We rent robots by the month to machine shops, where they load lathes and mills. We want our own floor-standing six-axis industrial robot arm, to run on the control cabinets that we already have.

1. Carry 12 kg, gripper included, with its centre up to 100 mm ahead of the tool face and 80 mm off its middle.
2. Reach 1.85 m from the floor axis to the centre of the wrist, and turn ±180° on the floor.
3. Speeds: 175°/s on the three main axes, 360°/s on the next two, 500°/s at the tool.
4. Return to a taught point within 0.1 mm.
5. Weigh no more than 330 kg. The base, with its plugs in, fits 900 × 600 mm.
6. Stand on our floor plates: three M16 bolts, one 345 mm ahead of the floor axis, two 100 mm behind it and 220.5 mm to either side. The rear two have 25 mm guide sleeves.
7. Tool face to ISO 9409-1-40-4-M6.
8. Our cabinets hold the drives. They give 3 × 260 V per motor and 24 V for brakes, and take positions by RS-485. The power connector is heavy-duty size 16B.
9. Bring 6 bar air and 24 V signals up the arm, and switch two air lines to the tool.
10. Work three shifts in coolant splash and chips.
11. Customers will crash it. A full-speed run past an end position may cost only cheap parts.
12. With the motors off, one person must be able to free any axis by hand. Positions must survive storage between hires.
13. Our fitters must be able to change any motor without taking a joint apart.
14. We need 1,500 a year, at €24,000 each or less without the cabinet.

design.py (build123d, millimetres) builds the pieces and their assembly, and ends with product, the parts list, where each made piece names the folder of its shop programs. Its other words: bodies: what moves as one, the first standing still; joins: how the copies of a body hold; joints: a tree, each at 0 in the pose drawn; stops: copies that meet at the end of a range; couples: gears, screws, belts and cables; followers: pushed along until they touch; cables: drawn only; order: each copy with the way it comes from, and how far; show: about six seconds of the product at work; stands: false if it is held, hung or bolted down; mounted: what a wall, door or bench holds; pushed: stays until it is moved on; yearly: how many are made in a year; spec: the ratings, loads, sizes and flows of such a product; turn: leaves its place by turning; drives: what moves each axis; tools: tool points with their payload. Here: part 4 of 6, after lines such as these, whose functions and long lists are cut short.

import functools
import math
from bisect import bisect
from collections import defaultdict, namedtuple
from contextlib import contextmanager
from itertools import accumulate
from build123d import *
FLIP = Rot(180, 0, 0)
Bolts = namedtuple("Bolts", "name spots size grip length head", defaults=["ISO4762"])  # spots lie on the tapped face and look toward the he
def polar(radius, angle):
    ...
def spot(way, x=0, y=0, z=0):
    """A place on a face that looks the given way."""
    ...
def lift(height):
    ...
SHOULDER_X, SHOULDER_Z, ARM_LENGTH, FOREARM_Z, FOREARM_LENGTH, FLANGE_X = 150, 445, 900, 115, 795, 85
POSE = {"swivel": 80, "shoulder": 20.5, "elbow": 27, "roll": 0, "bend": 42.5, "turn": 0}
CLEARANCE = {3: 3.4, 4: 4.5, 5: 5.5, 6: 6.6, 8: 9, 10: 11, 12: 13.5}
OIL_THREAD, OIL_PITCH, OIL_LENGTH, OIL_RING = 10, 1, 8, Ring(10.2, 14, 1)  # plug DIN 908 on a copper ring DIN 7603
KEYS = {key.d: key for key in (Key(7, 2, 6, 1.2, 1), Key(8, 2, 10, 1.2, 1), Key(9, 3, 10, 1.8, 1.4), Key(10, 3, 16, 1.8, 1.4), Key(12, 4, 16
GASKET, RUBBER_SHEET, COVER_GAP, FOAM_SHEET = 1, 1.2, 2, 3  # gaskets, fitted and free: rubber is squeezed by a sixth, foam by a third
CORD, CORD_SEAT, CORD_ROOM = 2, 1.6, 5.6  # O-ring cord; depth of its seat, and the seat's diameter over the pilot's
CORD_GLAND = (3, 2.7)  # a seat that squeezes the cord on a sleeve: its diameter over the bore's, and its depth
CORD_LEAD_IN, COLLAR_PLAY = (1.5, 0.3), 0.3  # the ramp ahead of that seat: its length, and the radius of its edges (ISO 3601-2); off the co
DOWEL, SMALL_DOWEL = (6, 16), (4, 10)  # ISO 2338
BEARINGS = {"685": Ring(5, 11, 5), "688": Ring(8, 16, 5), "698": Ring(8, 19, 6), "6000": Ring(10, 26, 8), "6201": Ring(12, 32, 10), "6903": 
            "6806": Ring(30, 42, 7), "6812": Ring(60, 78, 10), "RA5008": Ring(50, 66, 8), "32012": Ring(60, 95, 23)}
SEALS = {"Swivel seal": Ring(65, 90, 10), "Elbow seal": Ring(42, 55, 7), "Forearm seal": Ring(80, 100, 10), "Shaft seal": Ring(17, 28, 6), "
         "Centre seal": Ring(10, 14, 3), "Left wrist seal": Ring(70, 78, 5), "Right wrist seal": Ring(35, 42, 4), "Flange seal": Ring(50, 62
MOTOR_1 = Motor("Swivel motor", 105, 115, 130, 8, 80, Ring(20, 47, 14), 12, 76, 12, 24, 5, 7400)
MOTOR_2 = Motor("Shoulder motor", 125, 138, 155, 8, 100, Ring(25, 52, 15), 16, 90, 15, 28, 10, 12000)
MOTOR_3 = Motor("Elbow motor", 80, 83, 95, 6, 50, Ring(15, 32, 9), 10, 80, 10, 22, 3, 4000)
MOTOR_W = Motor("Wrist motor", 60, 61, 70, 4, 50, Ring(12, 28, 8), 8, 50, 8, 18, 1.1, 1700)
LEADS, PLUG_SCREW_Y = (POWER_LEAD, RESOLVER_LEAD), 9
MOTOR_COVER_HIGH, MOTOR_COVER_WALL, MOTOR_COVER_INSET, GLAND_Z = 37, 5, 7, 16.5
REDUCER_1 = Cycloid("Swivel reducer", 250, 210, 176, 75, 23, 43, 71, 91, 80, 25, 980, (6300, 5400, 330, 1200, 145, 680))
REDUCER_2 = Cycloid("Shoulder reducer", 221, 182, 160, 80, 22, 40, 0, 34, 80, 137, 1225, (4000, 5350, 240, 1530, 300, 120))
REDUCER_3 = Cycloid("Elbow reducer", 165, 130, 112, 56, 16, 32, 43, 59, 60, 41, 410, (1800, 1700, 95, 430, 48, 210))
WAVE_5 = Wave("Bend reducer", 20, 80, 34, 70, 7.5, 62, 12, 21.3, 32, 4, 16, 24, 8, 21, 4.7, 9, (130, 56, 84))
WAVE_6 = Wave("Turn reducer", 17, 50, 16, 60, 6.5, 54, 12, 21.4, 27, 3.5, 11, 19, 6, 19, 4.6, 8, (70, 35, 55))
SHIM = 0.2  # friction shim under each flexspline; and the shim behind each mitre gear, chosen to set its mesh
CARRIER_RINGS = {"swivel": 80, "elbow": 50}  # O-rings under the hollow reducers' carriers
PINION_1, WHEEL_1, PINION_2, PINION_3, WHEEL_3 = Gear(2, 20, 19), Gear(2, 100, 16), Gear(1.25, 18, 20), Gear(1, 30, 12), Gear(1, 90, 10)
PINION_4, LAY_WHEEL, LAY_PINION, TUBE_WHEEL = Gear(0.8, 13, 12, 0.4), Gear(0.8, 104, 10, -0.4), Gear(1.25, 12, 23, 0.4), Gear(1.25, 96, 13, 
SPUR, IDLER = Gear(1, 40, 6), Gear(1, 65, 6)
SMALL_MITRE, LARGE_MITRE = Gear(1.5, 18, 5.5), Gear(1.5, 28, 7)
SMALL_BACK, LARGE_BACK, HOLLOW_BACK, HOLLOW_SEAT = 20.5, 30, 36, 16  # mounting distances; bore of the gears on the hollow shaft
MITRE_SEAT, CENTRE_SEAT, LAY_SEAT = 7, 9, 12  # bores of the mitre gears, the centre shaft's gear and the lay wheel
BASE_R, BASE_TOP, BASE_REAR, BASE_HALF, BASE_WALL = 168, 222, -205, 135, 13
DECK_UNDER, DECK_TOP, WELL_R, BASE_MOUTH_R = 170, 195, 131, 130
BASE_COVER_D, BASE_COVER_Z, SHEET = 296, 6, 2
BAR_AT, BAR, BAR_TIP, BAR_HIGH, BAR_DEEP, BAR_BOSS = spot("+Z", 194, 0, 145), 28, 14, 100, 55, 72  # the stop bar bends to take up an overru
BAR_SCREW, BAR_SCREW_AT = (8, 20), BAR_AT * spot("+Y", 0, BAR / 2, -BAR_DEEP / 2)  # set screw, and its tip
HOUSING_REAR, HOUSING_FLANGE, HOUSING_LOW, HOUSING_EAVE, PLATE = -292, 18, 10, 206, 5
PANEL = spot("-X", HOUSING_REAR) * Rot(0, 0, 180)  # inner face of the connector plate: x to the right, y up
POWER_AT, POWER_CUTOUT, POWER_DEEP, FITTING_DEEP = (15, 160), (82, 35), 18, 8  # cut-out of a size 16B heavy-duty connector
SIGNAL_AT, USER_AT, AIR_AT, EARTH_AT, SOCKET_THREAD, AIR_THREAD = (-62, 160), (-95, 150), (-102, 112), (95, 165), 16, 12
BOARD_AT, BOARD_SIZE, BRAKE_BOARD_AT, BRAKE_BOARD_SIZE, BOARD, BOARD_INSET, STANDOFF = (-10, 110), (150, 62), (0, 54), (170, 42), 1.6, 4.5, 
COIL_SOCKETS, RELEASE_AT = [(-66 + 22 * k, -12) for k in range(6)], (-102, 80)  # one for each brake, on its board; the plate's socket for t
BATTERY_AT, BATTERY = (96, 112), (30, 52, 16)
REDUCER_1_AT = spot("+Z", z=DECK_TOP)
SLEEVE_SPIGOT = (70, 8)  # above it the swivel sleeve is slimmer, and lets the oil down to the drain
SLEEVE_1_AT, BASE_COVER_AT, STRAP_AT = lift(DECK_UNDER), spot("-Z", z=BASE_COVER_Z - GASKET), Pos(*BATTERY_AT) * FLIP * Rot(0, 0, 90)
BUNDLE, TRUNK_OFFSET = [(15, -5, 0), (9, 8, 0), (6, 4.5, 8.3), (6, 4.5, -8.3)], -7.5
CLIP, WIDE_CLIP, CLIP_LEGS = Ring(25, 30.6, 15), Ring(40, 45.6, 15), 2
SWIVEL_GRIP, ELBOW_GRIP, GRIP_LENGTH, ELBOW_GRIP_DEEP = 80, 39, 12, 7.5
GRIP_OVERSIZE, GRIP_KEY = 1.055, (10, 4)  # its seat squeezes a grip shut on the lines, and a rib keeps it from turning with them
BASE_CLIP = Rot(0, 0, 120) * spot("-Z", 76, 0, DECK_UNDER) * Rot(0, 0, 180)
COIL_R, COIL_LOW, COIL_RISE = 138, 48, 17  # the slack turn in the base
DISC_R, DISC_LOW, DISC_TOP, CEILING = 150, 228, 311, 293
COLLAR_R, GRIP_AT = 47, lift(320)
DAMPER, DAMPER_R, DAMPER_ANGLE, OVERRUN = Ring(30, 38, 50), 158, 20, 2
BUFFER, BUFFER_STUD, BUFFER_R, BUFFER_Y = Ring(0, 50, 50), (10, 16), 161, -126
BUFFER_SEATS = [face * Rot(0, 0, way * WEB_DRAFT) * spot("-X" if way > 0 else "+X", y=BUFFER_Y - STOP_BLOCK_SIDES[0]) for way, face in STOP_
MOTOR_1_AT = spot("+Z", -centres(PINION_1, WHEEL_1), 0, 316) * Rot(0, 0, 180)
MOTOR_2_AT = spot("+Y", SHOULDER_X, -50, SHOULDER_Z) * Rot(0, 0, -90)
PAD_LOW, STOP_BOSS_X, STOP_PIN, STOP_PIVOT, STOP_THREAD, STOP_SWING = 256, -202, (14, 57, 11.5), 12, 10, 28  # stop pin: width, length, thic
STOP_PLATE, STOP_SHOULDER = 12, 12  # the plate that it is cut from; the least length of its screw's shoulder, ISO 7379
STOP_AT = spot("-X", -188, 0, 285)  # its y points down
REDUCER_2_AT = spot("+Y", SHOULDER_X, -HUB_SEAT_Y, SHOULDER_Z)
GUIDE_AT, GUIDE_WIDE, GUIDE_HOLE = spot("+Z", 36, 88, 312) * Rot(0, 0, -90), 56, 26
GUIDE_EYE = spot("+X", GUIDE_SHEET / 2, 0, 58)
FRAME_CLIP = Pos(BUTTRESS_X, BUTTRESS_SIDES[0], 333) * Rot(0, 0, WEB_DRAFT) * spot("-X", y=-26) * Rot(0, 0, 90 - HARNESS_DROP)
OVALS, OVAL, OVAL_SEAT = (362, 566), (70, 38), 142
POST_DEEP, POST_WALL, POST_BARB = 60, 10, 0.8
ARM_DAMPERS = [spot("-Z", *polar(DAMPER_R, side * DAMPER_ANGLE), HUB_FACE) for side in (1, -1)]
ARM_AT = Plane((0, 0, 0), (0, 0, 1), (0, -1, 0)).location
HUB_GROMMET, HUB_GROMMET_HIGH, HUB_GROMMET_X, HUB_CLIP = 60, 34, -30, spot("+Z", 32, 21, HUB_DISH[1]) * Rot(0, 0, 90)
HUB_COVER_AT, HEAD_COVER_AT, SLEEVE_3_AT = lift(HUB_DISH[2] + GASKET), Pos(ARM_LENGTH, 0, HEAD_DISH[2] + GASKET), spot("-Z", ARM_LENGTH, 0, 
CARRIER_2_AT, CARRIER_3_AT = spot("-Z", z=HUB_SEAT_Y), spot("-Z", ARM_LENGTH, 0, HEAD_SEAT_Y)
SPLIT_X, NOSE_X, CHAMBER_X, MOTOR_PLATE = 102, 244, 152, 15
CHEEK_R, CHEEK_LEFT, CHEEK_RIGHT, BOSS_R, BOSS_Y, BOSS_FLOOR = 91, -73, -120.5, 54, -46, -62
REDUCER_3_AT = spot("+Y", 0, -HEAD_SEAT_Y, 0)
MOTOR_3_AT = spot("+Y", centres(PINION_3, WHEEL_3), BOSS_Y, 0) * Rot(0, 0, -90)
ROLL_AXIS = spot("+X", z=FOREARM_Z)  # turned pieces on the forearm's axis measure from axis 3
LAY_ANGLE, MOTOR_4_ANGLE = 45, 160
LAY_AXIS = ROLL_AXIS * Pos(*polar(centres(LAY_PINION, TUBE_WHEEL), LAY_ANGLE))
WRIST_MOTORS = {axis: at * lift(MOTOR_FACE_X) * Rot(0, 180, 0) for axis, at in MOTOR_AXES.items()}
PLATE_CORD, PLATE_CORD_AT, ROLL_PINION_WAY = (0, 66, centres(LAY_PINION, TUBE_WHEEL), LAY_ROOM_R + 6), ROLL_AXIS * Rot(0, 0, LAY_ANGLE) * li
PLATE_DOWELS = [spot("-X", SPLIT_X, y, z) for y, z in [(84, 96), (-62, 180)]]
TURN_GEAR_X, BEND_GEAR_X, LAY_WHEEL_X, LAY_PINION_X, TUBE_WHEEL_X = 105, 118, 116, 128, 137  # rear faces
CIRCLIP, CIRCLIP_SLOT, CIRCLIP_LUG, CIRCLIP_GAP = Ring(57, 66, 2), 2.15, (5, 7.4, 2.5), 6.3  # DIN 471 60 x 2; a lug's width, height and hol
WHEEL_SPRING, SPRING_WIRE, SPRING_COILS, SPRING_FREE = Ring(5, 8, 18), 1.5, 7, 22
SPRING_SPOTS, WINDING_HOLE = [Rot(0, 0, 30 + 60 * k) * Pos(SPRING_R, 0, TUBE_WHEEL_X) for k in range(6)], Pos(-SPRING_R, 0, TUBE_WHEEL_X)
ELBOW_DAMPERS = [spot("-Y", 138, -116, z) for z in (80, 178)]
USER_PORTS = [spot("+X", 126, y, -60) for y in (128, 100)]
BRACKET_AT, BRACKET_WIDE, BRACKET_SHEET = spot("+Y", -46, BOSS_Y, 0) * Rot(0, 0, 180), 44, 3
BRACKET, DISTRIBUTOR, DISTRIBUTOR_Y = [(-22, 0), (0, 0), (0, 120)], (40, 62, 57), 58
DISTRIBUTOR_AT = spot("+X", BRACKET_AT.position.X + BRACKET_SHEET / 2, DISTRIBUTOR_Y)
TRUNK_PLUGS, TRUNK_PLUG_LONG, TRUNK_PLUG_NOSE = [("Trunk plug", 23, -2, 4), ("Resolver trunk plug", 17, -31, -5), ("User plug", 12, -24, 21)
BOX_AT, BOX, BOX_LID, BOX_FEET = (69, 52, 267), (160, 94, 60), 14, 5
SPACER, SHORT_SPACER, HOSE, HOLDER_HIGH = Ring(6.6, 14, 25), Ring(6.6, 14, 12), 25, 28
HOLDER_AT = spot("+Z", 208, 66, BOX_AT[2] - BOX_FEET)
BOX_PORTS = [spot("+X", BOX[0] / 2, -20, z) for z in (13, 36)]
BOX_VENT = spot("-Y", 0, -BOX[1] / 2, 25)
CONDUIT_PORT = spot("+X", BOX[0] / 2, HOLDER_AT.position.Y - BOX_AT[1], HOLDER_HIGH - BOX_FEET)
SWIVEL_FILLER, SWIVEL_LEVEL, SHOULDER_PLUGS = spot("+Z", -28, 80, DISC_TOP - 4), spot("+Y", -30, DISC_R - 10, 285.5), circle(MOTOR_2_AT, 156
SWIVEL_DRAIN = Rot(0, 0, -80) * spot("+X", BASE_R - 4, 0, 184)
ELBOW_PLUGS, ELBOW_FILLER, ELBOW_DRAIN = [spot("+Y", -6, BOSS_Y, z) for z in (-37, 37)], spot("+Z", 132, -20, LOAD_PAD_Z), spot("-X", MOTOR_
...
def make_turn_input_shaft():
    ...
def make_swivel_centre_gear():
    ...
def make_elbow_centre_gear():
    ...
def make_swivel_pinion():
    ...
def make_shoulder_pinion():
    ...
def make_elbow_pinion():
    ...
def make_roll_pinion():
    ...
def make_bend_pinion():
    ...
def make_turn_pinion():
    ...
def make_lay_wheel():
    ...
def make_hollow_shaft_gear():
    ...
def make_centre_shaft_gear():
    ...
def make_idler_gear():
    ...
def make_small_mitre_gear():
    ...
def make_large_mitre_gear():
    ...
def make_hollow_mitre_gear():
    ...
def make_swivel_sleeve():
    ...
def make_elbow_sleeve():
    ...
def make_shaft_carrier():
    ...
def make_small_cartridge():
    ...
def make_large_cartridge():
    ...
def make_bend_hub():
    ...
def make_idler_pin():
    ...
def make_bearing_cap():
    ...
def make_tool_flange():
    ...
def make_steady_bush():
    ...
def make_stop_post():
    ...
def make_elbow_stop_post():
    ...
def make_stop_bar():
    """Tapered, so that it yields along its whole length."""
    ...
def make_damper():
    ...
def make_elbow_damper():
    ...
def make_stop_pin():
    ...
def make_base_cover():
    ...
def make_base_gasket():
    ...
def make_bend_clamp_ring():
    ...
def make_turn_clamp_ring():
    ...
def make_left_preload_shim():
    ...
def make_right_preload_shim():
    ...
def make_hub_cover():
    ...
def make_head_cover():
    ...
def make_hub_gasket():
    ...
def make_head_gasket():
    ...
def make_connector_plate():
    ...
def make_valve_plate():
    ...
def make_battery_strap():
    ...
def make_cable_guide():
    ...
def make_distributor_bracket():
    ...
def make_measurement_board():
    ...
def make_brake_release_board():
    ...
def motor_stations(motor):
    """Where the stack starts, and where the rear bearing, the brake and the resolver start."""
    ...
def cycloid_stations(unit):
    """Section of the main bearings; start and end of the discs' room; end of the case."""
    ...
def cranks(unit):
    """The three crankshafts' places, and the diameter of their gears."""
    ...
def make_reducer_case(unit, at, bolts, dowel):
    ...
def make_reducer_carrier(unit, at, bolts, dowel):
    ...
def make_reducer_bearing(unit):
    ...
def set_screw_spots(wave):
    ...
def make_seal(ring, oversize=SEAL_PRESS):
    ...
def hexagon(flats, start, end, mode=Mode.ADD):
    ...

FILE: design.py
def make_bore_circlip():
    (wide, high, hole), outer = BORE_CLIP_LUG, BORE_CLIP.outside / 2
    reach = outer - high / 2
    spread = math.degrees(math.asin((BORE_CLIP_GAP + wide) / 2 / reach))
    lugs = [Rot(0, 0, side * spread) * Pos(0, -reach) for side in (-1, 1)]
    with BuildPart() as ring:
        with BuildSketch():
            Circle(outer)
            with Locations((0, -0.4)):
                Circle(BORE_CLIP.bore / 2, mode=Mode.SUBTRACT)
            Rectangle(BORE_CLIP_GAP + wide, BORE_CLIP.outside, align=(Align.CENTER, Align.MAX), mode=Mode.SUBTRACT)
            with Locations(lugs):
                Rectangle(wide, high)
                Circle(hole / 2, mode=Mode.SUBTRACT)
            Circle(outer, mode=Mode.INTERSECT)
        extrude(amount=BORE_CLIP.width)
    return ring.part


def make_standoff():
    with BuildPart() as standoff:
        hexagon(5.5, 0, STANDOFF)
        extrude(disc(3), amount=-PLATE)
        holes([lift(STANDOFF)], 3, 7)
    return standoff.part


def make_fitting(thread, flats, high, bore, mouth=0):
    """A gland, round socket, vent or bulkhead union, with its thread below z = 0."""
    with BuildPart() as fitting:
        turned(steps(-FITTING_DEEP, (thread, 5.5), (flats + 2, high - 5)) + [(0.4 * flats, high)])
        hexagon(flats, 0, 3.5)
        holes([lift(high)], bore, high + FITTING_DEEP)
        if mouth:
            holes([lift(high)], mouth, high - 8)
    return fitting.part


def make_grommet(hole, panel):
    with BuildPart() as grommet:
        turned(steps(-panel - 2, (hole + 2, -panel), (hole, 0), (hole + 8, 3)), steps(-panel - 2, (hole - 7, 3)), 1)
    return grommet.part


def make_hub_grommet():
    """A slit boot whose top closes round the four lines."""
    hole, top = HUB_GROMMET, HUB_GROMMET_HIGH
    with BuildPart() as boot:
        turned(steps(-SHEET - 2, (hole + 2, -SHEET), (hole, 0), (hole + 8, 3)) + [(hole / 2, 3), (19, top)], [(hole / 2 - 3.5, -SHEET - 2), (hole / 2 - 3.5, 3), (17, top - 8), (0, top - 8), (0, top)], 1)
        for d, x, y in BUNDLE:
            holes([Pos(x, -y, top)], d, 8)
    return boot.part


def make_cable_grip(bore, deep, head, lines, key):
    """A slit rubber insert that holds the lines and seals the mouth of a sleeve; the slits are closed."""
    contour = steps(0, (round(GRIP_OVERSIZE * bore, 1), deep), head)
    top = contour[-1][1]
    with BuildPart() as grip:
        turned(contour, edge=2.5)
        extrude(Pos(key.position) * disc(GRIP_KEY[0] + 0.5), amount=-GRIP_KEY[1])
        for d, x, y in lines:
            holes([Pos(x, y, top)], d, top)
    return grip.part


def make_harness_clip(ring):
    x, _, z = clip_eye(ring).position
    with BuildPart() as clip:
        extrude(oblong(x - 3, 7.5, -ring.width / 2, ring.width / 2, 3), amount=CLIP_LEGS)
        with BuildSketch(Plane.XZ), Locations((x, z)):
            Circle(ring.outside / 2)
            Circle(ring.bore / 2, mode=Mode.SUBTRACT)
        extrude(amount=ring.width / 2 + 1, both=True)
        holes([lift(CLIP_LEGS)], 6.4, CLIP_LEGS)
    return clip.part


def make_power_socket():
    with BuildPart() as socket:
        extrude(oblong(-56.5, 56.5, -21.5, 21.5, 3), amount=POWER_BOLTS.grip)
        extrude(oblong(-46.5, 46.5, -21.5, 21.5, 3), amount=24)
        extrude(oblong(-40, 40, -16.5, 16.5, 2), amount=-POWER_DEEP)
        holes([Pos(*POWER_AT, PLATE - POWER_BOLTS.grip).inverse() * s for s in POWER_BOLTS.spots], CLEARANCE[4], POWER_BOLTS.grip)
    return socket.part


def make_power_hood():
    with BuildPart() as hood:
        add(boxy("Z", [(24, -46.5, 46.5, -21.5, 21.5, 3), (40, -46.5, 46.5, -21.5, 21.5, 3), (82, -24, 24, -19, 19, 8)]))
        turned(steps(82, (32, 98)), [(0, 82)] + blind(20, 98, 84), 1)
    return hood.part


def make_earth_lug():
    with BuildPart() as lug:
        extrude(pear(-LUG_REACH, 3, 0, 5.5), amount=earth_bolts(Pos()).grip)
        Hole(2.65)
    return lug.part


def make_battery():
    with BuildPart() as battery:
        Box(*BATTERY, align=(Align.CENTER, Align.CENTER, Align.MIN))
        fillet(battery.edges(), 3)
    return battery.part


def trunk_socket(x, z):
    return spot("-Y", x, DISTRIBUTOR_Y - DISTRIBUTOR[0] / 2, z)


def make_trunk_plug(d):
    with BuildPart() as plug:
        turned(steps(-TRUNK_PLUG_NOSE, (d, 0), (d + 3, 12), (d, TRUNK_PLUG_LONG)))
    return plug.part


def make_distributor():
    with BuildPart() as block:
        Box(*DISTRIBUTOR, align=(Align.CENTER, Align.CENTER, Align.MIN))
        fillet(block.edges().filter_by(Axis.Z), 2)
        holes(DISTRIBUTOR_BOLTS.spots, 4, 11)
        for _, d, x, z in TRUNK_PLUGS:
            holes([DISTRIBUTOR_AT.inverse() * trunk_socket(x, z)], d, TRUNK_PLUG_NOSE + 2)
    return block.part


def box_shell(start, end, floor, ceiling):
    """A slice of the valve box, hollow between floor and ceiling but for its corner posts."""
    with BuildSketch(Plane.XY.offset(floor)) as room:
        Rectangle(BOX[0] - 8, BOX[1] - 6)
        with Locations(*corners((0, 0), BOX, 3)):
            RectangleRounded(20, 20, 6, mode=Mode.SUBTRACT)
    extrude(lift(start) * oblong(-BOX[0] / 2, BOX[0] / 2, -BOX[1] / 2, BOX[1] / 2, 5), amount=end - start)
    extrude(room.sketch, amount=ceiling - floor, mode=Mode.SUBTRACT)


def make_valve_box():
    feet, top = [Pos(*BOX_AT).inverse() * s for s in BOX_BOLTS.spots], BOX[2] - BOX_LID
    with BuildPart() as box:
        box_shell(0, top, 3, top)
        add([s * Solid.make_cylinder(6, BOX_FEET) for s in feet] + [s * lift(-5) * Solid.make_cylinder(5, 5) for s in VALVE_BOLTS.spots])
        holes([s * lift(BOX_BOLTS.grip) for s in feet], CLEARANCE[4], BOX_BOLTS.grip)
        holes(BOX_LID_BOLTS.spots, 4, 10)
        holes(VALVE_BOLTS.spots, 3, 8)
        holes(BOX_PORTS, SOCKET_THREAD, 5)
        holes([CONDUIT_PORT], HOSE, 5)
        holes([BOX_VENT], AIR_THREAD, 5)
    return box.part


def make_valve_box_lid():
    with BuildPart() as lid:
        box_shell(BOX[2] - BOX_LID, BOX[2], BOX[2] - BOX_LID, BOX[2] - 3)
        chamfer(lid.faces().sort_by(Axis.Z)[0].outer_wire().edges() + lid.edges().group_by(Axis.Z)[-1], 1)
        holes([s * lift(BOX_LID) for s in BOX_LID_BOLTS.spots], CLEARANCE[4], BOX_LID)
        holes([s * lift(BOX_LID) for s in BOX_LID_BOLTS.spots], 8, BOX_LID - BOX_LID_BOLTS.grip)
    return lid.part


def make_valve():
    with BuildPart() as valve:
        extrude(lift(8) * oblong(-25, 30, -30, -2, 2), amount=VALVE_BOLTS.grip)
        extrude(lift(8) * oblong(-52, -25, -27, -5, 3), amount=34)  # coil
        holes([s * lift(VALVE_BOLTS.grip) for s in VALVE_BOLTS.spots], CLEARANCE[3], VALVE_BOLTS.grip)
    return valve.part


def make_conduit_holder():
    bolts = holder_bolts(Pos())
    with BuildPart() as holder:
        extrude(oblong(-10, 10, -33, 33, 5), amount=bolts.grip)
        with BuildSketch(Plane.YZ):
            Rectangle(HOSE + 12, HOLDER_HIGH, align=(Align.CENTER, Align.MIN))
            with Locations((0, HOLDER_HIGH)):
                Circle(HOSE / 2 + 6)
                Circle(HOSE / 2 + 0.5, mode=Mode.SUBTRACT)
        extrude(amount=10, both=True)
        holes([s * lift(bolts.grip) for s in bolts.spots], CLEARANCE[4], bolts.grip)
    return holder.part


FRAME = Rot(0, 0, 180)
BASE = FRAME * Rot(0, 0, -POSE["swivel"])
SHOULDER = FRAME * Pos(SHOULDER_X, 0, SHOULDER_Z) * Rot(0, POSE["shoulder"], 0)
ARM = SHOULDER * ARM_AT
ELBOW = SHOULDER * lift(ARM_LENGTH) * Rot(0, POSE["elbow"], 0)
TUBE = ELBOW * ROLL_AXIS * Rot(0, 0, POSE["roll"])
WRIST = ELBOW * Pos(FOREARM_LENGTH, 0, FOREARM_Z) * Rot(POSE["roll"], 0, 0)
TILT = WRIST * Rot(0, POSE["bend"], 0)
SNOUT = TILT * TOOL_AXIS
TOOL = SNOUT * Rot(0, 0, POSE["turn"])

# Every copy with its place and body, in the order of assembly. A travel runs along the z of the place: from above if positive.
PLACES, BODIES, JOINS, ORDER = defaultdict(list), defaultdict(list), [], []
BENCHES = [ORDER]


def point(place, *offset):
    return [round(v, 3) for v in (place * Pos(*offset)).position]


def heading(place, x=0, y=0, z=1):
    return [round(v, 6) for v in ((place * Pos(x, y, z)).position - place.position).normalized()]


def stations(body, link, *points):
    return [(body, (link * Pos(*p)).position) for p in points]


def swept(route, radius):
    """Points and headings along a route whose corners are bent to a radius."""
    ways = [(b[1] - a[1]).normalized() for a, b in zip(route, route[1:])]
    through = [(*route[0], ways[0])]
    for (body, corner), a, b in zip(route[1:], ways, ways[1:]):
        half = math.radians(a.get_angle(b)) / 2
        if half < 0.01:
            through.append((body, corner, a))
        else:
            reach, bulge = radius * math.tan(half), radius * (1 / math.cos(half) - 1)
            through += [(body, corner - a * reach, a), (body, corner + (b - a).normalized() * bulge, (a + b).normalized()), (body, corner + b * reach, b)]
    return through + [(*route[-1], ways[-1])]


def carried(route, radius, start):
    """Places along a bundle's route, each turned from the one before without twist."""
    before, side, places = Vector(heading(start)), Vector(heading(start, 1, 0, 0)), []
    for body, at, way in swept(route, radius):
        side, before = side - (before + way) * (side.dot(way) / (1 + before.dot(way))), way
        places.append((body, Plane(at, side, way).location))
    return places


# The harness twists over 0.95 m from the frame's grip to the clip in the base, over 0.55 m in the loop outside the shoulder, and over 1 m
# from the clip in the lower arm to the elbow's grip: 190, 230 and 130 degrees a metre each way from the middle of the range, where it is laid straight
BASE_EYE, FRAME_EYE, HUB_EYE = (at * lift(spacer.width) * clip_eye(clip) for at, spacer, clip in (
    (BASE * BASE_CLIP, SPACER, WIDE_CLIP), (FRAME * FRAME_CLIP, SPACER, CLIP), (ARM * HUB_CLIP, SHORT_SPACER, CLIP)))
HUB_EYE_Z, GROMMET_TOP = point(ARM.inverse() * HUB_EYE)[2], HUB_COVER_AT.position.Z + SHEET + HUB_GROMMET_HIGH
BASE_RUN = carried(stations("frame", FRAME * GRIP_AT, (0, 0, -GRIP_LENGTH))
                   + stations("base", BASE, (0, 0, DECK_UNDER), (0, 0, COIL_LOW + 36), (*polar(116, 180), COIL_LOW), *[(*polar(COIL_R, 55 * k - 128), COIL_LOW + k * COIL_RISE) for k in range(4)])
                   + stations("base", BASE_EYE, (0, -32, 0), (0, 10, 0)), 58, FRAME * FLIP)
PANEL_BIGHT = carried(stations("base", BASE_EYE, (0, 11, 0), (0, 50, 0)) + stations("base", BASE, (-84, -58, 106), (-150, -56, 90)), 58, BASE_RUN[-1][1])  # slack for opening the panel
SHOULDER_RUN = carried(stations("frame", FRAME * GRIP_AT, (TRUNK_OFFSET, 0, 0), (TRUNK_OFFSET, 0, 54)) + stations("frame", FRAME_EYE, (0, -39, 0), (0, 105, 0))
                       + stations("frame", FRAME, (-45, -290, 290), (60, -375, 340))
                       + stations("lower arm", ARM * Pos(HUB_GROMMET_X, 0), (0, 0, 355), (0, 0, GROMMET_TOP)), 52, FRAME)
HUB_GROMMET_AT = SHOULDER_RUN[-1][1] * FLIP * lift(-HUB_GROMMET_HIGH)
HUB_RUN = carried(stations("lower arm", ARM, (HUB_GROMMET_X, 0, GROMMET_TOP - 8), (HUB_GROMMET_X, 0, HUB_EYE_Z), (160, 0, HUB_EYE_Z)), 52, HUB_GROMMET_AT * FLIP)
ELBOW_GRIP_AT = ARM * spot("-Z", ARM_LENGTH, 0, ELBOW_GRIP_DEEP - BOSS_Y) * Rot(0, 0, -90)


def copy(piece, body, place):
    PLACES[piece].append(place)
    BODIES[body].append(f"{piece}-{len(PLACES[piece])}")
    return BODIES[body][-1]


def put(names, place, travel):
    BENCHES[-1].append({"put": names, **({"from": heading(place, z=travel), "travel": abs(travel)} if travel else {})})


def join(how, *pairs):
    JOINS.extend([a, b, how] for a, b in pairs if b)


def fit(piece, body, places, travel=0, into=None, how="press"):
    """Puts copies of a piece in, joined to another copy if one is named."""
    places = places if isinstance(places, list) else [places]
    names = [copy(piece, body, place) for place in places]
    put(names, places[0], travel)
    join(how, *[(name, into) for name in names])
    return names[-1]


def screw_in(bolts, body, link, clear=10):
    kind = "Cap screw" if bolts.head == "ISO4762" else "Button screw"
    fit(f"{kind} M{bolts.size}x{bolts.length}", body, [link * s * lift(bolts.grip) for s in bolts.spots], bolts.length + clear)


def fit_bearing(size, place, travel, inner, outer):
    """Inner and outer are each ring's body and the copy that it is pressed to, unless a nut or cap clamps it."""
    rings = [copy(f"Bearing {size} {ring} ring", body, place) for ring, (body, _) in (("inner", inner), ("outer", outer))]
    put(rings, place, travel)
    join("press", (rings[0], inner[1]), (rings[1], outer[1]))


def fit_cord(piece, body, face):
    fit(piece, body, face * lift(-CORD_SEAT / 2), 40)


def fit_o_ring(bore, body, face):
    fit_cord(f"O ring {bore}", body, face)


def fit_key(key, middle, body, shaft, end):
    """Brings a key along the shaft from one end, and lays it in its seat."""
    place = shaft * key_spot(key, middle)
    path = [point(Pos(3 * Vector(heading(place)))), point(Pos(end * 45 * Vector(heading(shaft))))]
    BENCHES[-1].append({"put": [copy(f"Key {key.width}x{key.length}", body, place)], "path": path})


def fit_plugs(body, places):
    fit("Sealing ring", body, places, 10)
    fit("Oil plug", body, [place * lift(OIL_RING.width) for place in places], 15)


def fit_dampers(damper, post, body, casting, places):
    for place in places:
        fit(damper, body, place, DAMPER.width + 10, fit(post, body, place, POST_DEEP + 10, casting), "snap")


def fit_clip(body, link, at, piece="Harness clip", spacer=SPACER):
    fit("Spacer" if spacer is SPACER else "Short spacer", body, link * at, 20)
    fit(piece, body, link * at * lift(spacer.width), 20)
    screw_in(clip_bolts(at, spacer), body, link)


def fit_diamond_pin(body, casting, place, dowel=DOWEL):
    fit("Diamond pin" if dowel is DOWEL else "Small diamond pin", body, place * lift(-dowel[1] / 2), 20, casting)


def fit_dowels(body, casting, places, dowel=DOWEL):
    """A round dowel locates, and a diamond pin that is relieved toward it clocks."""
    first, second = places
    x, y, _ = (second.inverse() * first).position
    fit("Dowel" if dowel is DOWEL else "Small dowel", body, first * lift(-dowel[1] / 2), 20, casting)
    fit_diamond_pin(body, casting, second * Rot(0, 0, math.degrees(math.atan2(y, x))), dowel)


def fit_mitre(size, body, place, shaft, shaft_place, way):
    """A shim, a key and a mitre gear go on the end of a shaft; way is 1 if the shaft's z points to the apex."""
    back = {"Small": SMALL_BACK, "Large": LARGE_BACK, "Hollow": HOLLOW_BACK}[size]
    shim, key = ("Hollow mitre shim", HOLLOW_KEY) if size == "Hollow" else ("Mitre shim", MITRE_KEY)
    fit(shim, body, place * lift(-back), 15)
    fit_key(key, way * (KEY_INSET - back), body, shaft_place, way)
    fit(f"{size} mitre gear", body, place, 25, shaft)


def fit_earth(body, link, at):
    fit("Earth lug", body, link * at, 10)
    screw_in(earth_bolts(at), body, link)


@contextmanager
def bench(name, place, travel):
    """Builds a group aside, then puts it in."""
    BENCHES.append([])
    yield
    built = BENCHES.pop()
    BENCHES[-1].append({"group": name, "steps": built})
    put(["@" + name], place, travel)


def azimuth(place, other):
    """The angle about a gear's axis at which another gear lies."""
    x, y, _ = (place.inverse() * other * lift(-10)).position
    return math.degrees(math.atan2(y, x))


def toward(place, other, gear, gap=False):
    """The place, turned so that a tooth or a gap of its gear faces the other place."""
    return place * Rot(0, 0, azimuth(place, other) + gap * 180 / gear.teeth)


def meshing(place, gear, mate, mate_gear):
    """The place, turned so that its spur or mitre gear meshes with a mate that stands already."""
    way = -1 if heading(mate.inverse() * place)[2] < -0.5 else 1
    return toward(place, mate, gear, gap=True) * Rot(0, 0, way * azimuth(mate, place) * mate_gear.teeth / gear.teeth)


def cheek_train(side, mitre):
    """The places of the cross gear, the idler and the last gear in one cheek of the fork."""
    cross = meshing(side * Pos(ROOT_X, 0) * FLIP, mitre, TUBE * lift(ROOT_STATION), mitre) * FLIP
    idler = meshing(side * Pos(IDLER_X, 0), IDLER, cross, SPUR)
    return cross, idler, meshing(side, SPUR, idler, IDLER)


def fit_motor(motor, axis, body, place, pinion_place):
    name, rotor, end = motor.name, f"{axis} rotor", place * lift(motor_length(motor))
    fit_o_ring(motor.pilot, body, place)
    with bench(f"{axis} motor", place, 120):
        fixed = [copy(f"{name} {part}", body, place) for part in ("housing", "stator", "brake", "resolver", "end cap")]
        fixed += [copy(f"{name} bearing", body, place * lift(z)) for z in (4, motor_stations(motor)[1])] + [copy(f"{name} seal", body, place * lift(3) * FLIP)]
        shaft = copy(f"{name} rotor", rotor, pinion_place)
        put(fixed + [shaft, copy(f"{name} brake disc", rotor, place)], place, 0)
        with bench(f"{axis} pinion", place, -30):
            fit(f"{axis.title()} pinion", rotor, pinion_place, 0, shaft)
            fit_key(*shank_key(motor), rotor, pinion_place, 1)
    screw_in(motor_bolts(motor, Pos()), body, place)
    for lead in LEADS:
        fit(lead.plug, body, end * Pos(lead.x, 0), 20)
        screw_in(plug_bolts(lead, Pos()), body, end)
    if motor in (MOTOR_1, MOTOR_2):
        cover = end * lift(GASKET)
        fit(f"{name} gasket", body, cover * FLIP, -30)
        fit(f"{name} cover", body, cover, 40)
        screw_in(motor_cover_bolts(motor, Pos()), body, end)
        for lead in LEADS:
            fit(lead.gland, body, cover * gland_spot(motor, lead.gland_x), 15)


def reducer_parts(unit, case_body, case, carrier_body, carrier, input_body, hub):
    section, start, end, _ = cycloid_stations(unit)
    return [copy(f"{unit.name} case", case_body, case), *[copy(f"{unit.name} bearing", case_body, case * lift(z)) for z in (start - section, end)],
            copy(f"{unit.name} carrier", carrier_body, carrier), *[copy(f"{unit.name} crank", carrier_body, carrier * s) for s in cranks(unit)[0]],
            *[copy(f"{unit.name} disc", carrier_body, carrier * lift(z + 0.15)) for z in (start, (start + end) / 2)], copy(f"{unit.name} input", input_body, hub)]


def fit_cartridge(size, body, at, gear_place):
    """A cross gear in its two bearings, with a mitre gear on the inner end."""
    back = SMALL_BACK if size == "Small" else LARGE_BACK
    with bench(f"{body} cartridge", at, 70):
        fit(f"{size} cartridge", "forearm", at)
        piece = "Turn cross gear" if size == "Small" else "Bend cross gear"
        with bench(body, at, 60):
            gear = fit(piece, body, gear_place)
            fit_bearing("698", at * lift(CARTRIDGE_TOP - BEARINGS["698"].width), -60, (body, gear), ("forearm", None))
        fit_bearing("698", at * lift(back), -30, (body, gear), ("forearm", None))
        fit_mitre(size, body, gear_place * FLIP, gear, gear_place, -1)
    screw_in(CARTRIDGE_BOLTS, "forearm", at)


def fit_sleeve(piece, body, place, d, travel):
    with bench(piece.lower(), place, travel):
        fit(piece, body, place)
        fit(f"O ring {d - 1}", body, place * lift(CORD_LEAD_IN[0] + CORD_GLAND[1] / 2), 150)

def build_swivel():
    fit("Base", "base", BASE)
    case, motor = FRAME * REDUCER_1_AT, FRAME * MOTOR_1_AT
    wheel = toward(case, motor, WHEEL_1, gap=True)
    fit_o_ring(CARRIER_RINGS["swivel"], "base", BASE * REDUCER_1_AT)
    fit_diamond_pin("base", "Base-1", BASE * CARRIER_1_DOWEL)
    fit("Stop bar", "base", BASE * BAR_AT, BAR_DEEP + 10)
    fit("Stop bar screw", "base", BASE * BAR_SCREW_AT * lift(BAR_SCREW[1] - 0.05), 30)
    with bench("frame", FRAME, 150):
        fit("Frame", "frame", FRAME)
        fit("Swivel seal", "frame", FRAME * spot("-Z", z=CEILING + SEALS["Swivel seal"].width), 100, "Frame-1")
        fit_o_ring(REDUCER_1.pilot, "frame", case * lift(REDUCER_1.flange_to) * FLIP)
        fit_diamond_pin("frame", "Frame-1", FRAME * CASE_1_DOWEL)
        with bench("swivel reducer", case, -120):
            put(reducer_parts(REDUCER_1, "frame", case, "base", BASE * REDUCER_1_AT, "swivel gear", wheel), case, 0)
            fit("Swivel centre gear", "swivel gear", wheel, 30)
            screw_in(WHEEL_1_BOLTS, "swivel gear", wheel)
        screw_in(CASE_1_BOLTS, "frame", FRAME)
    screw_in(CARRIER_1_BOLTS, "base", BASE)
    fit_sleeve("Swivel sleeve", "base", BASE * SLEEVE_1_AT, SLEEVE_SPIGOT[0], -330)
    screw_in(SLEEVE_1_BOLTS, "base", BASE)
    fit_clip("base", BASE, BASE_CLIP, "Base clip")
    fit("Swivel cable grip", "frame", FRAME * GRIP_AT * lift(-GRIP_LENGTH), 20, "Frame-1")
    fit("Stop pin", "stop pin", FRAME * STOP_AT * lift((STOP_SHOULDER - STOP_PIN[2]) / 2), 30)
    fit("Stop pin screw", "frame", FRAME * STOP_AT, 40)
    fit_motor(MOTOR_1, "swivel", "frame", motor, toward(motor, case, PINION_1))
    fit("Cable guide", "frame", FRAME * GUIDE_AT, 30)
    screw_in(GUIDE_BOLTS, "frame", FRAME)
    fit("Guide grommet", "frame", FRAME * GUIDE_AT * GUIDE_EYE, 15, "Cable guide-1", "snap")
    fit_clip("frame", FRAME, FRAME_CLIP)


def build_shoulder():
    case, motor = FRAME * REDUCER_2_AT, FRAME * MOTOR_2_AT
    fit_o_ring(REDUCER_2.pilot, "frame", case * lift(REDUCER_2.flange_to) * FLIP)
    fit_diamond_pin("frame", "Frame-1", FRAME * CASE_2_DOWEL)
    put(reducer_parts(REDUCER_2, "frame", case, "lower arm", ARM * CARRIER_2_AT, "shoulder rotor", case * Rot(0, 0, -90)), case, -100)
    screw_in(CASE_2_BOLTS, "frame", FRAME)
    fit_motor(MOTOR_2, "shoulder", "frame", motor, motor)
    fit("Warning plate", "frame", motor * lift(motor_length(MOTOR_2) + GASKET + MOTOR_COVER_HIGH) * Rot(0, 0, -90), 20, "Shoulder motor cover-1", "glue")
    for seat in BUFFER_SEATS:
        fit("Stop buffer", "frame", FRAME * seat, BUFFER_STUD[1] + 10)
    with bench("lower arm", ARM, 120):
        fit("Lower arm", "lower arm", ARM)
        fit("Oval plug", "lower arm", [ARM * spot("-Z", x, 0, OVAL_SEAT) for x in OVALS], 20, "Lower arm-1", "snap")
        fit_dampers("Damper", "Stop post", "lower arm", "Lower arm-1", [ARM * s for s in ARM_DAMPERS])
        for place in (CARRIER_2_DOWEL, CARRIER_3_DOWEL):
            fit_diamond_pin("lower arm", "Lower arm-1", ARM * place)
        fit_o_ring(CARRIER_RINGS["elbow"], "lower arm", ARM * CARRIER_3_AT)
    screw_in(CARRIER_2_BOLTS, "lower arm", ARM, 80)
    fit_earth("lower arm", ARM, ARM_EARTH)
    fit_clip("lower arm", ARM, HUB_CLIP, spacer=SHORT_SPACER)


def build_forearm(lay):
    nose_seal, journal = SEALS["Forearm seal"], BEARINGS["6903"]
    fit_bearing("32012", TUBE * lift(FRONT_BEARING_X), 50, ("forearm", "Forearm tube-1"), ("elbow", "Elbow housing-1"))
    fit("Forearm seal", "elbow", TUBE * lift(NOSE_X) * FLIP, -2 * nose_seal.width, "Elbow housing-1")
    fit("Forearm tube", "forearm", TUBE, 130)  # a sleeve backs the front cone while the tube is pressed through it
    fit_bearing("32012", TUBE * lift(REAR_BEARING_X + BEARINGS["32012"].width) * FLIP, 100, ("forearm", "Forearm tube-1"), ("elbow", "Elbow housing-1"))
    fit("Locknut", "forearm", TUBE * lift(REAR_BEARING_X - LOCKNUT.width), -70)
    with bench("lay shaft", lay, -80):
        shaft = fit("Lay shaft", "lay shaft", lay)
        fit_key(KEYS[LAY_SEAT], LAY_KEY_X, "lay shaft", lay, -1)
        fit("Lay wheel", "lay shaft", lay, -45, shaft)
        for station, travel in ((SPLIT_X - BEARINGS["6000"].width, -20), (CHAMBER_X + 1, 20)):
            fit_bearing("6000", lay * lift(station), travel, ("lay shaft", shaft), ("elbow", None))
        with bench("tube wheels", ELBOW * ROLL_AXIS * Rot(0, 0, LAY_ANGLE) * spot("-X"), 45):  # they go in with the lay shaft, in mesh
            fit("Tube wheel", "forearm", TUBE)
            put([copy("Wheel spring", "forearm", TUBE * s * spot("+Y", y=-WHEEL_SPRING.width / 2)) for s in SPRING_SPOTS], TUBE, -20)
            fit("Backlash wheel", "forearm", TUBE, -20)
            fit("Circlip", "forearm", TUBE * lift(TUBE_REAR - TUBE_WHEEL_BOLTS.grip - CIRCLIP_SLOT), -15, "Tube wheel-1", "snap")
    screw_in(TUBE_WHEEL_BOLTS, "forearm", TUBE)
    with bench("hollow shaft", TUBE, -600):
        fit("Hollow shaft", "hollow shaft", TUBE)
        fit("Steady bush", "hollow shaft", TUBE * lift(STEADY_X), -280, "Hollow shaft-1", "glue")
    with bench("shaft carrier", TUBE, 45):  # both seals go on after the shaft, over its short ends
        fit("Shaft carrier", "forearm", TUBE)
        fit("Shaft seal", "forearm", TUBE * lift(TUBE_FRONT - CARRIER_DEEP), -15, "Shaft carrier-1")
    fit("Tube seal", "forearm", TUBE * lift(TUBE_SEAL_X) * FLIP, 70, "Forearm tube-1")
    fit_bearing("6903", TUBE * lift(TUBE_REAR), -60, ("hollow shaft", "Hollow shaft-1"), ("forearm", None))
    fit_key(HOLLOW_KEY, HOLLOW_KEY_X, "hollow shaft", TUBE, -1)
    fit("Hollow shaft gear", "hollow shaft", TUBE, -50, "Hollow shaft-1")
    apex = TUBE * lift(ROOT_STATION)
    fit_bearing("6903", apex * lift(-HOLLOW_BACK - journal.width), 25, ("hollow shaft", "Hollow shaft-1"), ("forearm", None))
    fit_mitre("Hollow", "hollow shaft", apex, "Hollow shaft-1", apex, 1)
    fit_bearing("688", apex * lift(-SMALL_BACK - BEARINGS["688"].width), 20, ("centre shaft", None), ("hollow shaft", "Hollow mitre gear-1"))
    fit("Centre shaft", "centre shaft", TUBE, -620)
    fit("Centre seal", "hollow shaft", TUBE * lift(BEND_GEAR_X + SEALS["Centre seal"].width) * FLIP, 35, "Hollow shaft-1")
    fit_key(KEYS[CENTRE_SEAT], CENTRE_KEY_X, "centre shaft", TUBE, -1)
    fit("Centre shaft gear", "centre shaft", TUBE, -30, "Centre shaft-1")
    fit_bearing("698", TUBE * lift(SPLIT_X - BEARINGS["698"].width), -15, ("centre shaft", "Centre shaft-1"), ("elbow", None))
    fit_mitre("Small", "centre shaft", apex, "Centre shaft-1", apex, 1)


def build_elbow():
    case, motor, lay = ELBOW * REDUCER_3_AT, ELBOW * MOTOR_3_AT, toward(ELBOW * LAY_AXIS, TUBE, LAY_PINION, gap=True)
    wheel = toward(case, motor, WHEEL_3, gap=True)
    with bench("upper arm", case, 100):
        fit("Elbow housing", "elbow", ELBOW)
        build_forearm(lay)
        fit_dowels("elbow", "Elbow housing-1", [ELBOW * s for s in PLATE_DOWELS])
        with bench("motor plate", TUBE, -220):
            fit("Motor plate", "elbow", ELBOW)
            fit_cord("Motor plate O ring", "elbow", ELBOW * PLATE_CORD_AT)
        screw_in(PLATE_BOLTS, "elbow", ELBOW)  # with the lay shaft in both bearings, the tube wheels' gauge pin is drawn out by the bend motor's opening
        for axis, *pair in (("roll", PINION_4, lay, LAY_WHEEL), ("bend", SPUR, TUBE, SPUR), ("turn", SPUR, TUBE, SPUR)):
            place = ELBOW * WRIST_MOTORS[axis]
            fit_motor(MOTOR_W, axis, "elbow", place, meshing(place, *pair))
        fit("Elbow seal", "elbow", ELBOW * spot("-Y", y=BOSS_FLOOR + SEALS["Elbow seal"].width), 80, "Elbow housing-1")
        fit_o_ring(REDUCER_3.pilot, "elbow", case * lift(REDUCER_3.flange_to) * FLIP)
        fit_diamond_pin("elbow", "Elbow housing-1", ELBOW * CASE_3_DOWEL)
        with bench("elbow reducer", case, -90):
            put(reducer_parts(REDUCER_3, "elbow", case, "lower arm", ARM * CARRIER_3_AT, "elbow gear", wheel), case, 0)
            fit("Elbow centre gear", "elbow gear", wheel, 20)
            screw_in(WHEEL_3_BOLTS, "elbow gear", wheel)
        screw_in(CASE_3_BOLTS, "elbow", ELBOW)
        fit_motor(MOTOR_3, "elbow", "elbow", motor, toward(motor, case, PINION_3))
        fit("Warning plate", "elbow", motor * Pos(0, 26, motor_length(MOTOR_3)), 20, "Elbow motor end cap-1", "glue")  # beside the plugs
        fit_dampers("Elbow damper", "Elbow stop post", "elbow", "Elbow housing-1", [ELBOW * s for s in ELBOW_DAMPERS])
    screw_in(CARRIER_3_BOLTS, "lower arm", ARM, 80)
    fit_sleeve("Elbow sleeve", "lower arm", ARM * SLEEVE_3_AT, SEALS["Elbow seal"].bore, -190)
    screw_in(SLEEVE_3_BOLTS, "lower arm", ARM)
    fit("Elbow cable grip", "elbow", ELBOW_GRIP_AT, 20, "Elbow housing-1")


def build_tilting_body(mitre):
    left, right, wave = TILT * spot("+Y"), TILT * spot("-Y"), TILT * WAVE_6_AT
    body = fit("Tilting body", "tilt", TILT)
    fit_bearing("688", left * lift(CUP_5_SEAT - 3), 30, ("bend input", None), ("tilt", body))
    for size, place, shim, journal in (("6812", left * lift(LEFT_BEARING_Y), "Left preload shim", "Bend hub-1"), ("6806", right * lift(RIGHT_BEARING_Y), "Right preload shim", "Small cartridge-1")):
        fit_bearing(size, place, 30, ("forearm", journal), ("tilt", body))
        fit(shim, "forearm", place * lift(BEARINGS[size].width), 20)
    fit("Left wrist seal", "tilt", left * lift(BARREL_HALF + 0.3) * FLIP, -15, body)
    fit("Right wrist seal", "tilt", right * lift(BARREL_HALF) * FLIP, -15, body)
    fit("Turn reducer circular spline", "tilt", wave, -40)
    screw_in(SPLINE_6_BOLTS, "tilt", SNOUT)
    with bench("tool flange", TOOL, 40):
        flange = fit("Tool flange", "flange", TOOL)
        fit_bearing("RA5008", TOOL * lift(OUTPUT_BEARING_X), -25, ("flange", None), ("tilt", None))
        fit("Ring nut", "flange", TOOL * lift(OUTPUT_BEARING_X - RING_NUT.width), -15)
        fit_bearing("685", TOOL * lift(CUP_6_SEAT - 2), -30, ("turn input", None), ("flange", flange))
        fit("Turn friction shim", "flange", wave * lift(-WAVE_6.cup - SHIM), 30)
        fit("Turn reducer flexspline", "flange", wave, 30)
        fit("Turn clamp ring", "flange", wave * lift(WAVE_6.boss_thick - WAVE_6.cup), 30)
        screw_in(CUP_6_BOLTS, "flange", TOOL)
        with bench("turn input", SNOUT, -40):  # the wave generator shapes the flexspline before that meets the circular spline
            shaft = fit("Turn input shaft", "turn input", mitre * FLIP)
            fit("Turn reducer wave generator", "turn input", wave, -45, shaft)
            for s in set_screw_spots(WAVE_6):
                fit("Set screw", "turn input", wave * s, 25)
            fit_bearing("6201", SNOUT * lift(TURN_BEARING_X), -30, ("turn input", shaft), ("tilt", None))
            fit_mitre("Small", "turn input", mitre, shaft, mitre * FLIP, -1)
    cap = fit("Bearing cap", "tilt", SNOUT, 30)
    screw_in(CAP_BOLTS, "tilt", SNOUT)
    fit("Flange seal", "tilt", SNOUT * lift(CAP_X) * FLIP, -25, cap)
    for at in TILT_PLUGS:
        fit_plugs("tilt", [TILT * at])


def build_wrist():
    left, right, wave = WRIST * spot("+Y"), WRIST * spot("-Y"), WRIST * WAVE_5_AT
    bend_root, turn_root, transfer = (WRIST * at for at in CARTRIDGES)
    (bend_cross, bend_idler, bend_input), (turn_cross, turn_idler, turn_transfer) = cheek_train(left, LARGE_MITRE), cheek_train(right, SMALL_MITRE)
    fit_diamond_pin("forearm", "Forearm tube-1", WRIST * WRIST_DOWEL)
    put([copy("Fork", "forearm", WRIST)], TUBE, 70)
    screw_in(WRIST_BOLTS, "forearm", WRIST)
    with bench("tilting body", TUBE, 120):
        build_tilting_body(meshing(SNOUT * FLIP, SMALL_MITRE, turn_transfer * FLIP, SMALL_MITRE))
    fit("Bend hub", "forearm", left, 40)
    screw_in(HUB_BOLTS, "forearm", left)
    fit_cartridge("Small", "turn transfer", transfer, turn_transfer)
    fit_cartridge("Small", "turn cross", turn_root, turn_cross)
    fit_cartridge("Large", "bend cross", bend_root, bend_cross)
    fit("Bend friction shim", "tilt", TILT * WAVE_5_AT * lift(-WAVE_5.cup - SHIM), 40)
    fit("Bend reducer flexspline", "tilt", TILT * WAVE_5_AT, 40)
    fit("Bend clamp ring", "tilt", TILT * WAVE_5_AT * lift(WAVE_5.boss_thick - WAVE_5.cup), 40)
    screw_in(CUP_5_BOLTS, "tilt", TILT * spot("+Y"))
    fit("Bend reducer circular spline", "forearm", wave, 20)
    screw_in(SPLINE_5_BOLTS, "forearm", left)
    with bench("bend input", left, 50):
        shaft, generator = fit("Bend input gear", "bend input", bend_input), bend_input * lift(BEND_SPLINE_Y)
        fit_key(KEYS[WAVE_5.shaft], WAVE_KEY_Y, "bend input", bend_input, -1)
        fit("Bend reducer wave generator", "bend input", generator, -45, shaft)
        for s in set_screw_spots(WAVE_5):
            fit("Set screw", "bend input", generator * s, 25)
        fit_bearing("688", left * lift(FORK_HALF + LID_ROOM), 15, ("bend input", shaft), ("forearm", None))
    for side, axle, body in ((left, bend_idler, "bend idler"), (right, turn_idler, "turn idler")):
        fit("Idler pin", "forearm", axle, 35, "Fork-1")
        with bench(body, axle, 20):
            idler = fit("Idler gear", body, axle)
            fit_bearing("698", axle * lift(TRAIN_Y), -15, ("forearm", None), (body, idler))
            fit("Bore circlip", body, axle * lift(TRAIN_Y - BORE_CLIP_SLOT), -15, idler, "snap")
        fit("Idler spacer", "forearm", axle * lift(TRAIN_Y + IDLER.width), 15)
        fit_dowels("forearm", "Fork-1", [side * lift(FORK_HALF) * s for s in LID_DOWELS], SMALL_DOWEL)
        fit("Wrist cover", "forearm", side * lift(FORK_HALF), 30)
        screw_in(lid_bolts(lift(FORK_HALF)), "forearm", side)
        fit_plugs("forearm", [side * lift(FORK_HALF) * WRIST_PLUG])


def build_connector_panel():
    panel = BASE * PANEL
    fit_earth("base", BASE, BASE_EARTH)
    fit_dowels("base", "Base-1", [BASE * s for s in HOUSING_DOWELS])
    with bench("connector housing", panel, 30):
        fit("Connector housing", "base", BASE)
        fit_cord("Housing O ring", "base", BASE * spot("+X", BASE_REAR))
    screw_in(HOUSING_BOLTS, "base", BASE)
    fit_cord("Panel O ring", "base", panel)
    with bench("connector panel", panel, 60):
        fit("Connector plate", "base", panel)
        put([copy(piece, "base", panel * Pos(*POWER_AT, PLATE)) for piece in ("Power socket", "Power hood")], panel, 30)
        screw_in(POWER_BOLTS, "base", panel)
        fit("Signal socket", "base", [panel * Pos(*p, PLATE) for p in (SIGNAL_AT, USER_AT)], 20)
        fit("Air inlet", "base", panel * Pos(*AIR_AT, PLATE), 20)
        fit("Release socket", "base", panel * Pos(*RELEASE_AT, PLATE), 20)
        fit_earth("base", panel, PLATE_EARTH)
        fit("Battery", "base", panel * Pos(*BATTERY_AT) * FLIP, 20)
        fit("Battery strap", "base", panel * STRAP_AT, 30)
        screw_in(STRAP_BOLTS, "base", panel)
        posts = [panel * Pos(*p) * FLIP for p in BOARD_POSTS]
        fit("Standoff", "base", posts, 20)
        fit("Measurement board", "base", panel * Pos(*BOARD_AT) * FLIP * lift(STANDOFF), 20)
        fit("Brake release board", "base", panel * Pos(*BRAKE_BOARD_AT, -STANDOFF - BOARD), -20)
        screw_in(Bolts("board screws", [p * lift(STANDOFF) for p in posts], 3, BOARD, 6), "base", Pos())
    screw_in(PANEL_BOLTS, "base", BASE)


def close_up():
    for body, link, plugs in (("frame", FRAME, [[SWIVEL_FILLER], [SWIVEL_LEVEL, *SHOULDER_PLUGS]]), ("elbow", ELBOW, [ELBOW_PLUGS, [ELBOW_DRAIN], [ELBOW_FILLER]]),
                              ("forearm", WRIST, [[s] for s in FORK_PLUGS])):
        for spots in plugs:
            fit_plugs(body, [link * s for s in spots])
    fit("Drain plug", "base", BASE * SWIVEL_DRAIN * lift(-1), 20)
    fit("Distributor bracket", "elbow", ELBOW * BRACKET_AT, 30)
    screw_in(BRACKET_BOLTS, "elbow", ELBOW)
    put([copy("Distributor", "elbow", ELBOW * DISTRIBUTOR_AT)], ELBOW * BRACKET_AT, 150)
    screw_in(DISTRIBUTOR_BOLTS, "elbow", ELBOW * DISTRIBUTOR_AT)
    for piece, _, x, z in TRUNK_PLUGS:
        fit(piece, "elbow", ELBOW * trunk_socket(x, z), 15)
    fit("Cable gland", "elbow", [ELBOW * s for s in USER_PORTS], 30)
    fit("Cover gasket", "elbow", ELBOW * spot("+X", SPLIT_X - COVER_GAP), -220)
    with bench("elbow cover", TUBE, -220):
        cover, strip = fit("Elbow cover", "elbow", ELBOW), copy("Cheek seal", "elbow", ELBOW)
        put([strip], TUBE, 220)
        join("glue", (strip, cover))
    fit("Compression limiter", "elbow", [ELBOW * s for s in COVER_BOLTS.spots], 20)
    screw_in(COVER_BOLTS, "elbow", ELBOW)
    for name, body, link, at, bolts in (("Base", "base", BASE, BASE_COVER_AT, BASE_COVER_BOLTS), ("Hub", "lower arm", ARM, HUB_COVER_AT, HUB_COVER_BOLTS),
                                        ("Head", "lower arm", ARM, HEAD_COVER_AT, HEAD_COVER_BOLTS)):
        fit(f"{name} gasket", body, link * at * FLIP, -50)
        fit(f"{name} cover", body, link * at, 50)
        screw_in(bolts, body, link)
    fit("Hub grommet", "lower arm", HUB_GROMMET_AT, 20, "Hub cover-1", "snap")


def build_valve_box():
    box = ELBOW * Pos(*BOX_AT)
    fit("Spacer", "elbow", [ELBOW * s for s in VALVE_PLATE_BOLTS.spots], 20)
    fit("Valve plate", "elbow", ELBOW * lift(BOX_AT[2] - BOX_FEET - PLATE), 20)
    screw_in(VALVE_PLATE_BOLTS, "elbow", ELBOW)
    fit("Valve box", "elbow", box, 20)
    screw_in(BOX_BOLTS, "elbow", ELBOW)
    fit("Valve", "elbow", box, 50)
    screw_in(VALVE_BOLTS, "elbow", box)
    fit("Cable gland", "elbow", [box * s for s in BOX_PORTS], 15)
    fit("Conduit gland", "elbow", box * CONDUIT_PORT, 15)
    fit("Exhaust vent", "elbow", box * BOX_VENT, 15)
    fit("Valve box lid", "elbow", box, 20)
    screw_in(BOX_LID_BOLTS, "elbow", box)
    for body, place in (("elbow", ELBOW * HOLDER_AT), ("forearm", WRIST * WRIST_HOLDER_AT)):
        fit("Conduit holder", body, place, 30)
        screw_in(holder_bolts(Pos()), body, place)


for stage in (build_swivel, build_shoulder, build_elbow, build_wrist, build_connector_panel, close_up, build_valve_box):
    stage()


def copies(piece, shape):
    return [place * shape for place in PLACES[piece]]


if __name__ == "__main__":
    assembly = Compound(children=[
        *copies("Base", make_base()),  # Base
        *copies("Frame", make_frame()),  # Frame
        *copies("Swivel centre gear", make_swivel_centre_gear()),  # Swivel centre gear
        *copies("Swivel sleeve", make_swivel_sleeve()),  # Swivel sleeve
        *copies("Stop pin", make_stop_pin()),  # Stop pin
        *copies("Stop bar", make_stop_bar()),  # Stop bar
        *copies("Swivel pinion", make_swivel_pinion()),  # Swivel pinion
        *copies("Swivel motor gasket", make_swivel_motor_gasket()),  # Swivel motor gasket
        *copies("Swivel motor cover", make_swivel_motor_cover()),  # Swivel motor cover
        *copies("Cable guide", make_cable_guide()),  # Cable guide
        *copies("Shoulder pinion", make_shoulder_pinion()),  # Shoulder pinion
        *copies("Shoulder motor gasket", make_shoulder_motor_gasket()),  # Shoulder motor gasket
        *copies("Shoulder motor cover", make_shoulder_motor_cover()),  # Shoulder motor cover
        *copies("Lower arm", make_lower_arm()),  # Lower arm
        *copies("Oval plug", make_oval_plug()),  # Oval plug
        *copies("Stop post", make_stop_post()),  # Stop post
        *copies("Damper", make_damper()),  # Damper
        *copies("Elbow housing", make_elbow_housing()),  # Elbow housing
        *copies("Elbow stop post", make_elbow_stop_post()),  # Elbow stop post
        *copies("Elbow damper", make_elbow_damper()),  # Elbow damper
        *copies("Forearm tube", make_forearm_tube()),  # Forearm tube
        *copies("Tube wheel", make_tube_wheel()),  # Tube wheel
        *copies("Backlash wheel", make_backlash_wheel()),  # Backlash wheel
        *copies("Wheel spring", make_wheel_spring()),  # Wheel spring
        *copies("Shaft carrier", make_shaft_carrier()),  # Shaft carrier
        *copies("Hollow shaft", make_hollow_shaft()),  # Hollow shaft

        *copies("Hollow shaft gear", make_hollow_shaft_gear()),  # Hollow shaft gear
        *copies("Hollow mitre gear", make_hollow_mitre_gear()),  # Hollow mitre gear
        *copies("Centre shaft", make_centre_shaft()),  # Centre shaft
        *copies("Steady bush", make_steady_bush()),  # Steady bush
        *copies("Centre shaft gear", make_centre_shaft_gear()),  # Centre shaft gear
        *copies("Small mitre gear", make_small_mitre_gear()),  # Small mitre gear
        *copies("Lay shaft", make_lay_shaft()),  # Lay shaft
        *copies("Lay wheel", make_lay_wheel()),  # Lay wheel
        *copies("Motor plate", make_motor_plate()),  # Motor plate
        *copies("Roll pinion", make_roll_pinion()),  # Roll pinion
        *copies("Bend pinion", make_bend_pinion()),  # Bend pinion
        *copies("Turn pinion", make_turn_pinion()),  # Turn pinion
        *copies("Elbow centre gear", make_elbow_centre_gear()),  # Elbow centre gear
        *copies("Elbow pinion", make_elbow_pinion()),  # Elbow pinion
        *copies("Elbow sleeve", make_elbow_sleeve()),  # Elbow sleeve
        *copies("Fork", make_fork()),  # Fork
        *copies("Tilting body", make_tilting_body()),  # Tilting body
        *copies("Left preload shim", make_left_preload_shim()),  # Left preload shim
        *copies("Right preload shim", make_right_preload_shim()),  # Right preload shim
        *copies("Turn input shaft", make_turn_input_shaft()),  # Turn input shaft
        *copies("Tool flange", make_tool_flange()),  # Tool flange
        *copies("Turn clamp ring", make_turn_clamp_ring()),  # Turn clamp ring
        *copies("Bearing cap", make_bearing_cap()),  # Bearing cap
        *copies("Bend hub", make_bend_hub()),  # Bend hub
        *copies("Small cartridge", make_small_cartridge()),  # Small cartridge
        *copies("Turn cross gear", make_turn_cross_gear()),  # Turn cross gear
        *copies("Large cartridge", make_large_cartridge()),  # Large cartridge
        *copies("Bend cross gear", make_bend_cross_gear()),  # Bend cross gear
        *copies("Large mitre gear", make_large_mitre_gear()),  # Large mitre gear
        *copies("Bend clamp ring", make_bend_clamp_ring()),  # Bend clamp ring
        *copies("Bend input gear", make_bend_input_gear()),  # Bend input gear
        *copies("Idler pin", make_idler_pin()),  # Idler pin
        *copies("Idler gear", make_idler_gear()),  # Idler gear
        *copies("Wrist cover", make_wrist_cover()),  # Wrist cover
        *copies("Connector housing", make_connector_housing()),  # Connector housing
        *copies("Connector plate", make_connector_plate()),  # Connector plate
        *copies("Battery strap", make_battery_strap()),  # Battery strap
        *copies("Measurement board", make_measurement_board()),  # Measurement board
        *copies("Brake release board", make_brake_release_board()),  # Brake release board
        *copies("Distributor bracket", make_distributor_bracket()),  # Distributor bracket
        *copies("Cover gasket", make_cover_gasket()),  # Cover gasket
        *copies("Elbow cover", make_elbow_cover()),  # Elbow cover
        *copies("Base gasket", make_base_gasket()),  # Base gasket
        *copies("Base cover", make_base_cover()),  # Base cover
        *copies("Hub cover", make_hub_cover()),  # Hub cover
        *copies("Head cover", make_head_cover()),  # Head cover
        *copies("Hub gasket", make_hub_gasket()),  # Hub gasket
        *copies("Head gasket", make_head_gasket()),  # Head gasket
        *copies("Valve plate", make_valve_plate()),  # Valve plate
        *copies("Swivel seal", make_seal(SEALS["Swivel seal"])),  # Swivel seal
        *copies("Swivel reducer case", make_reducer_case(REDUCER_1, REDUCER_1_AT, CASE_1_BOLTS, CASE_1_DOWEL)),  # Swivel reducer case
        *copies("Swivel reducer bearing", make_reducer_bearing(REDUCER_1)),  # Swivel reducer bearing
        *copies("Swivel reducer carrier", make_reducer_carrier(REDUCER_1, REDUCER_1_AT, CARRIER_1_BOLTS, CARRIER_1_DOWEL)),  # Swivel reducer carrier
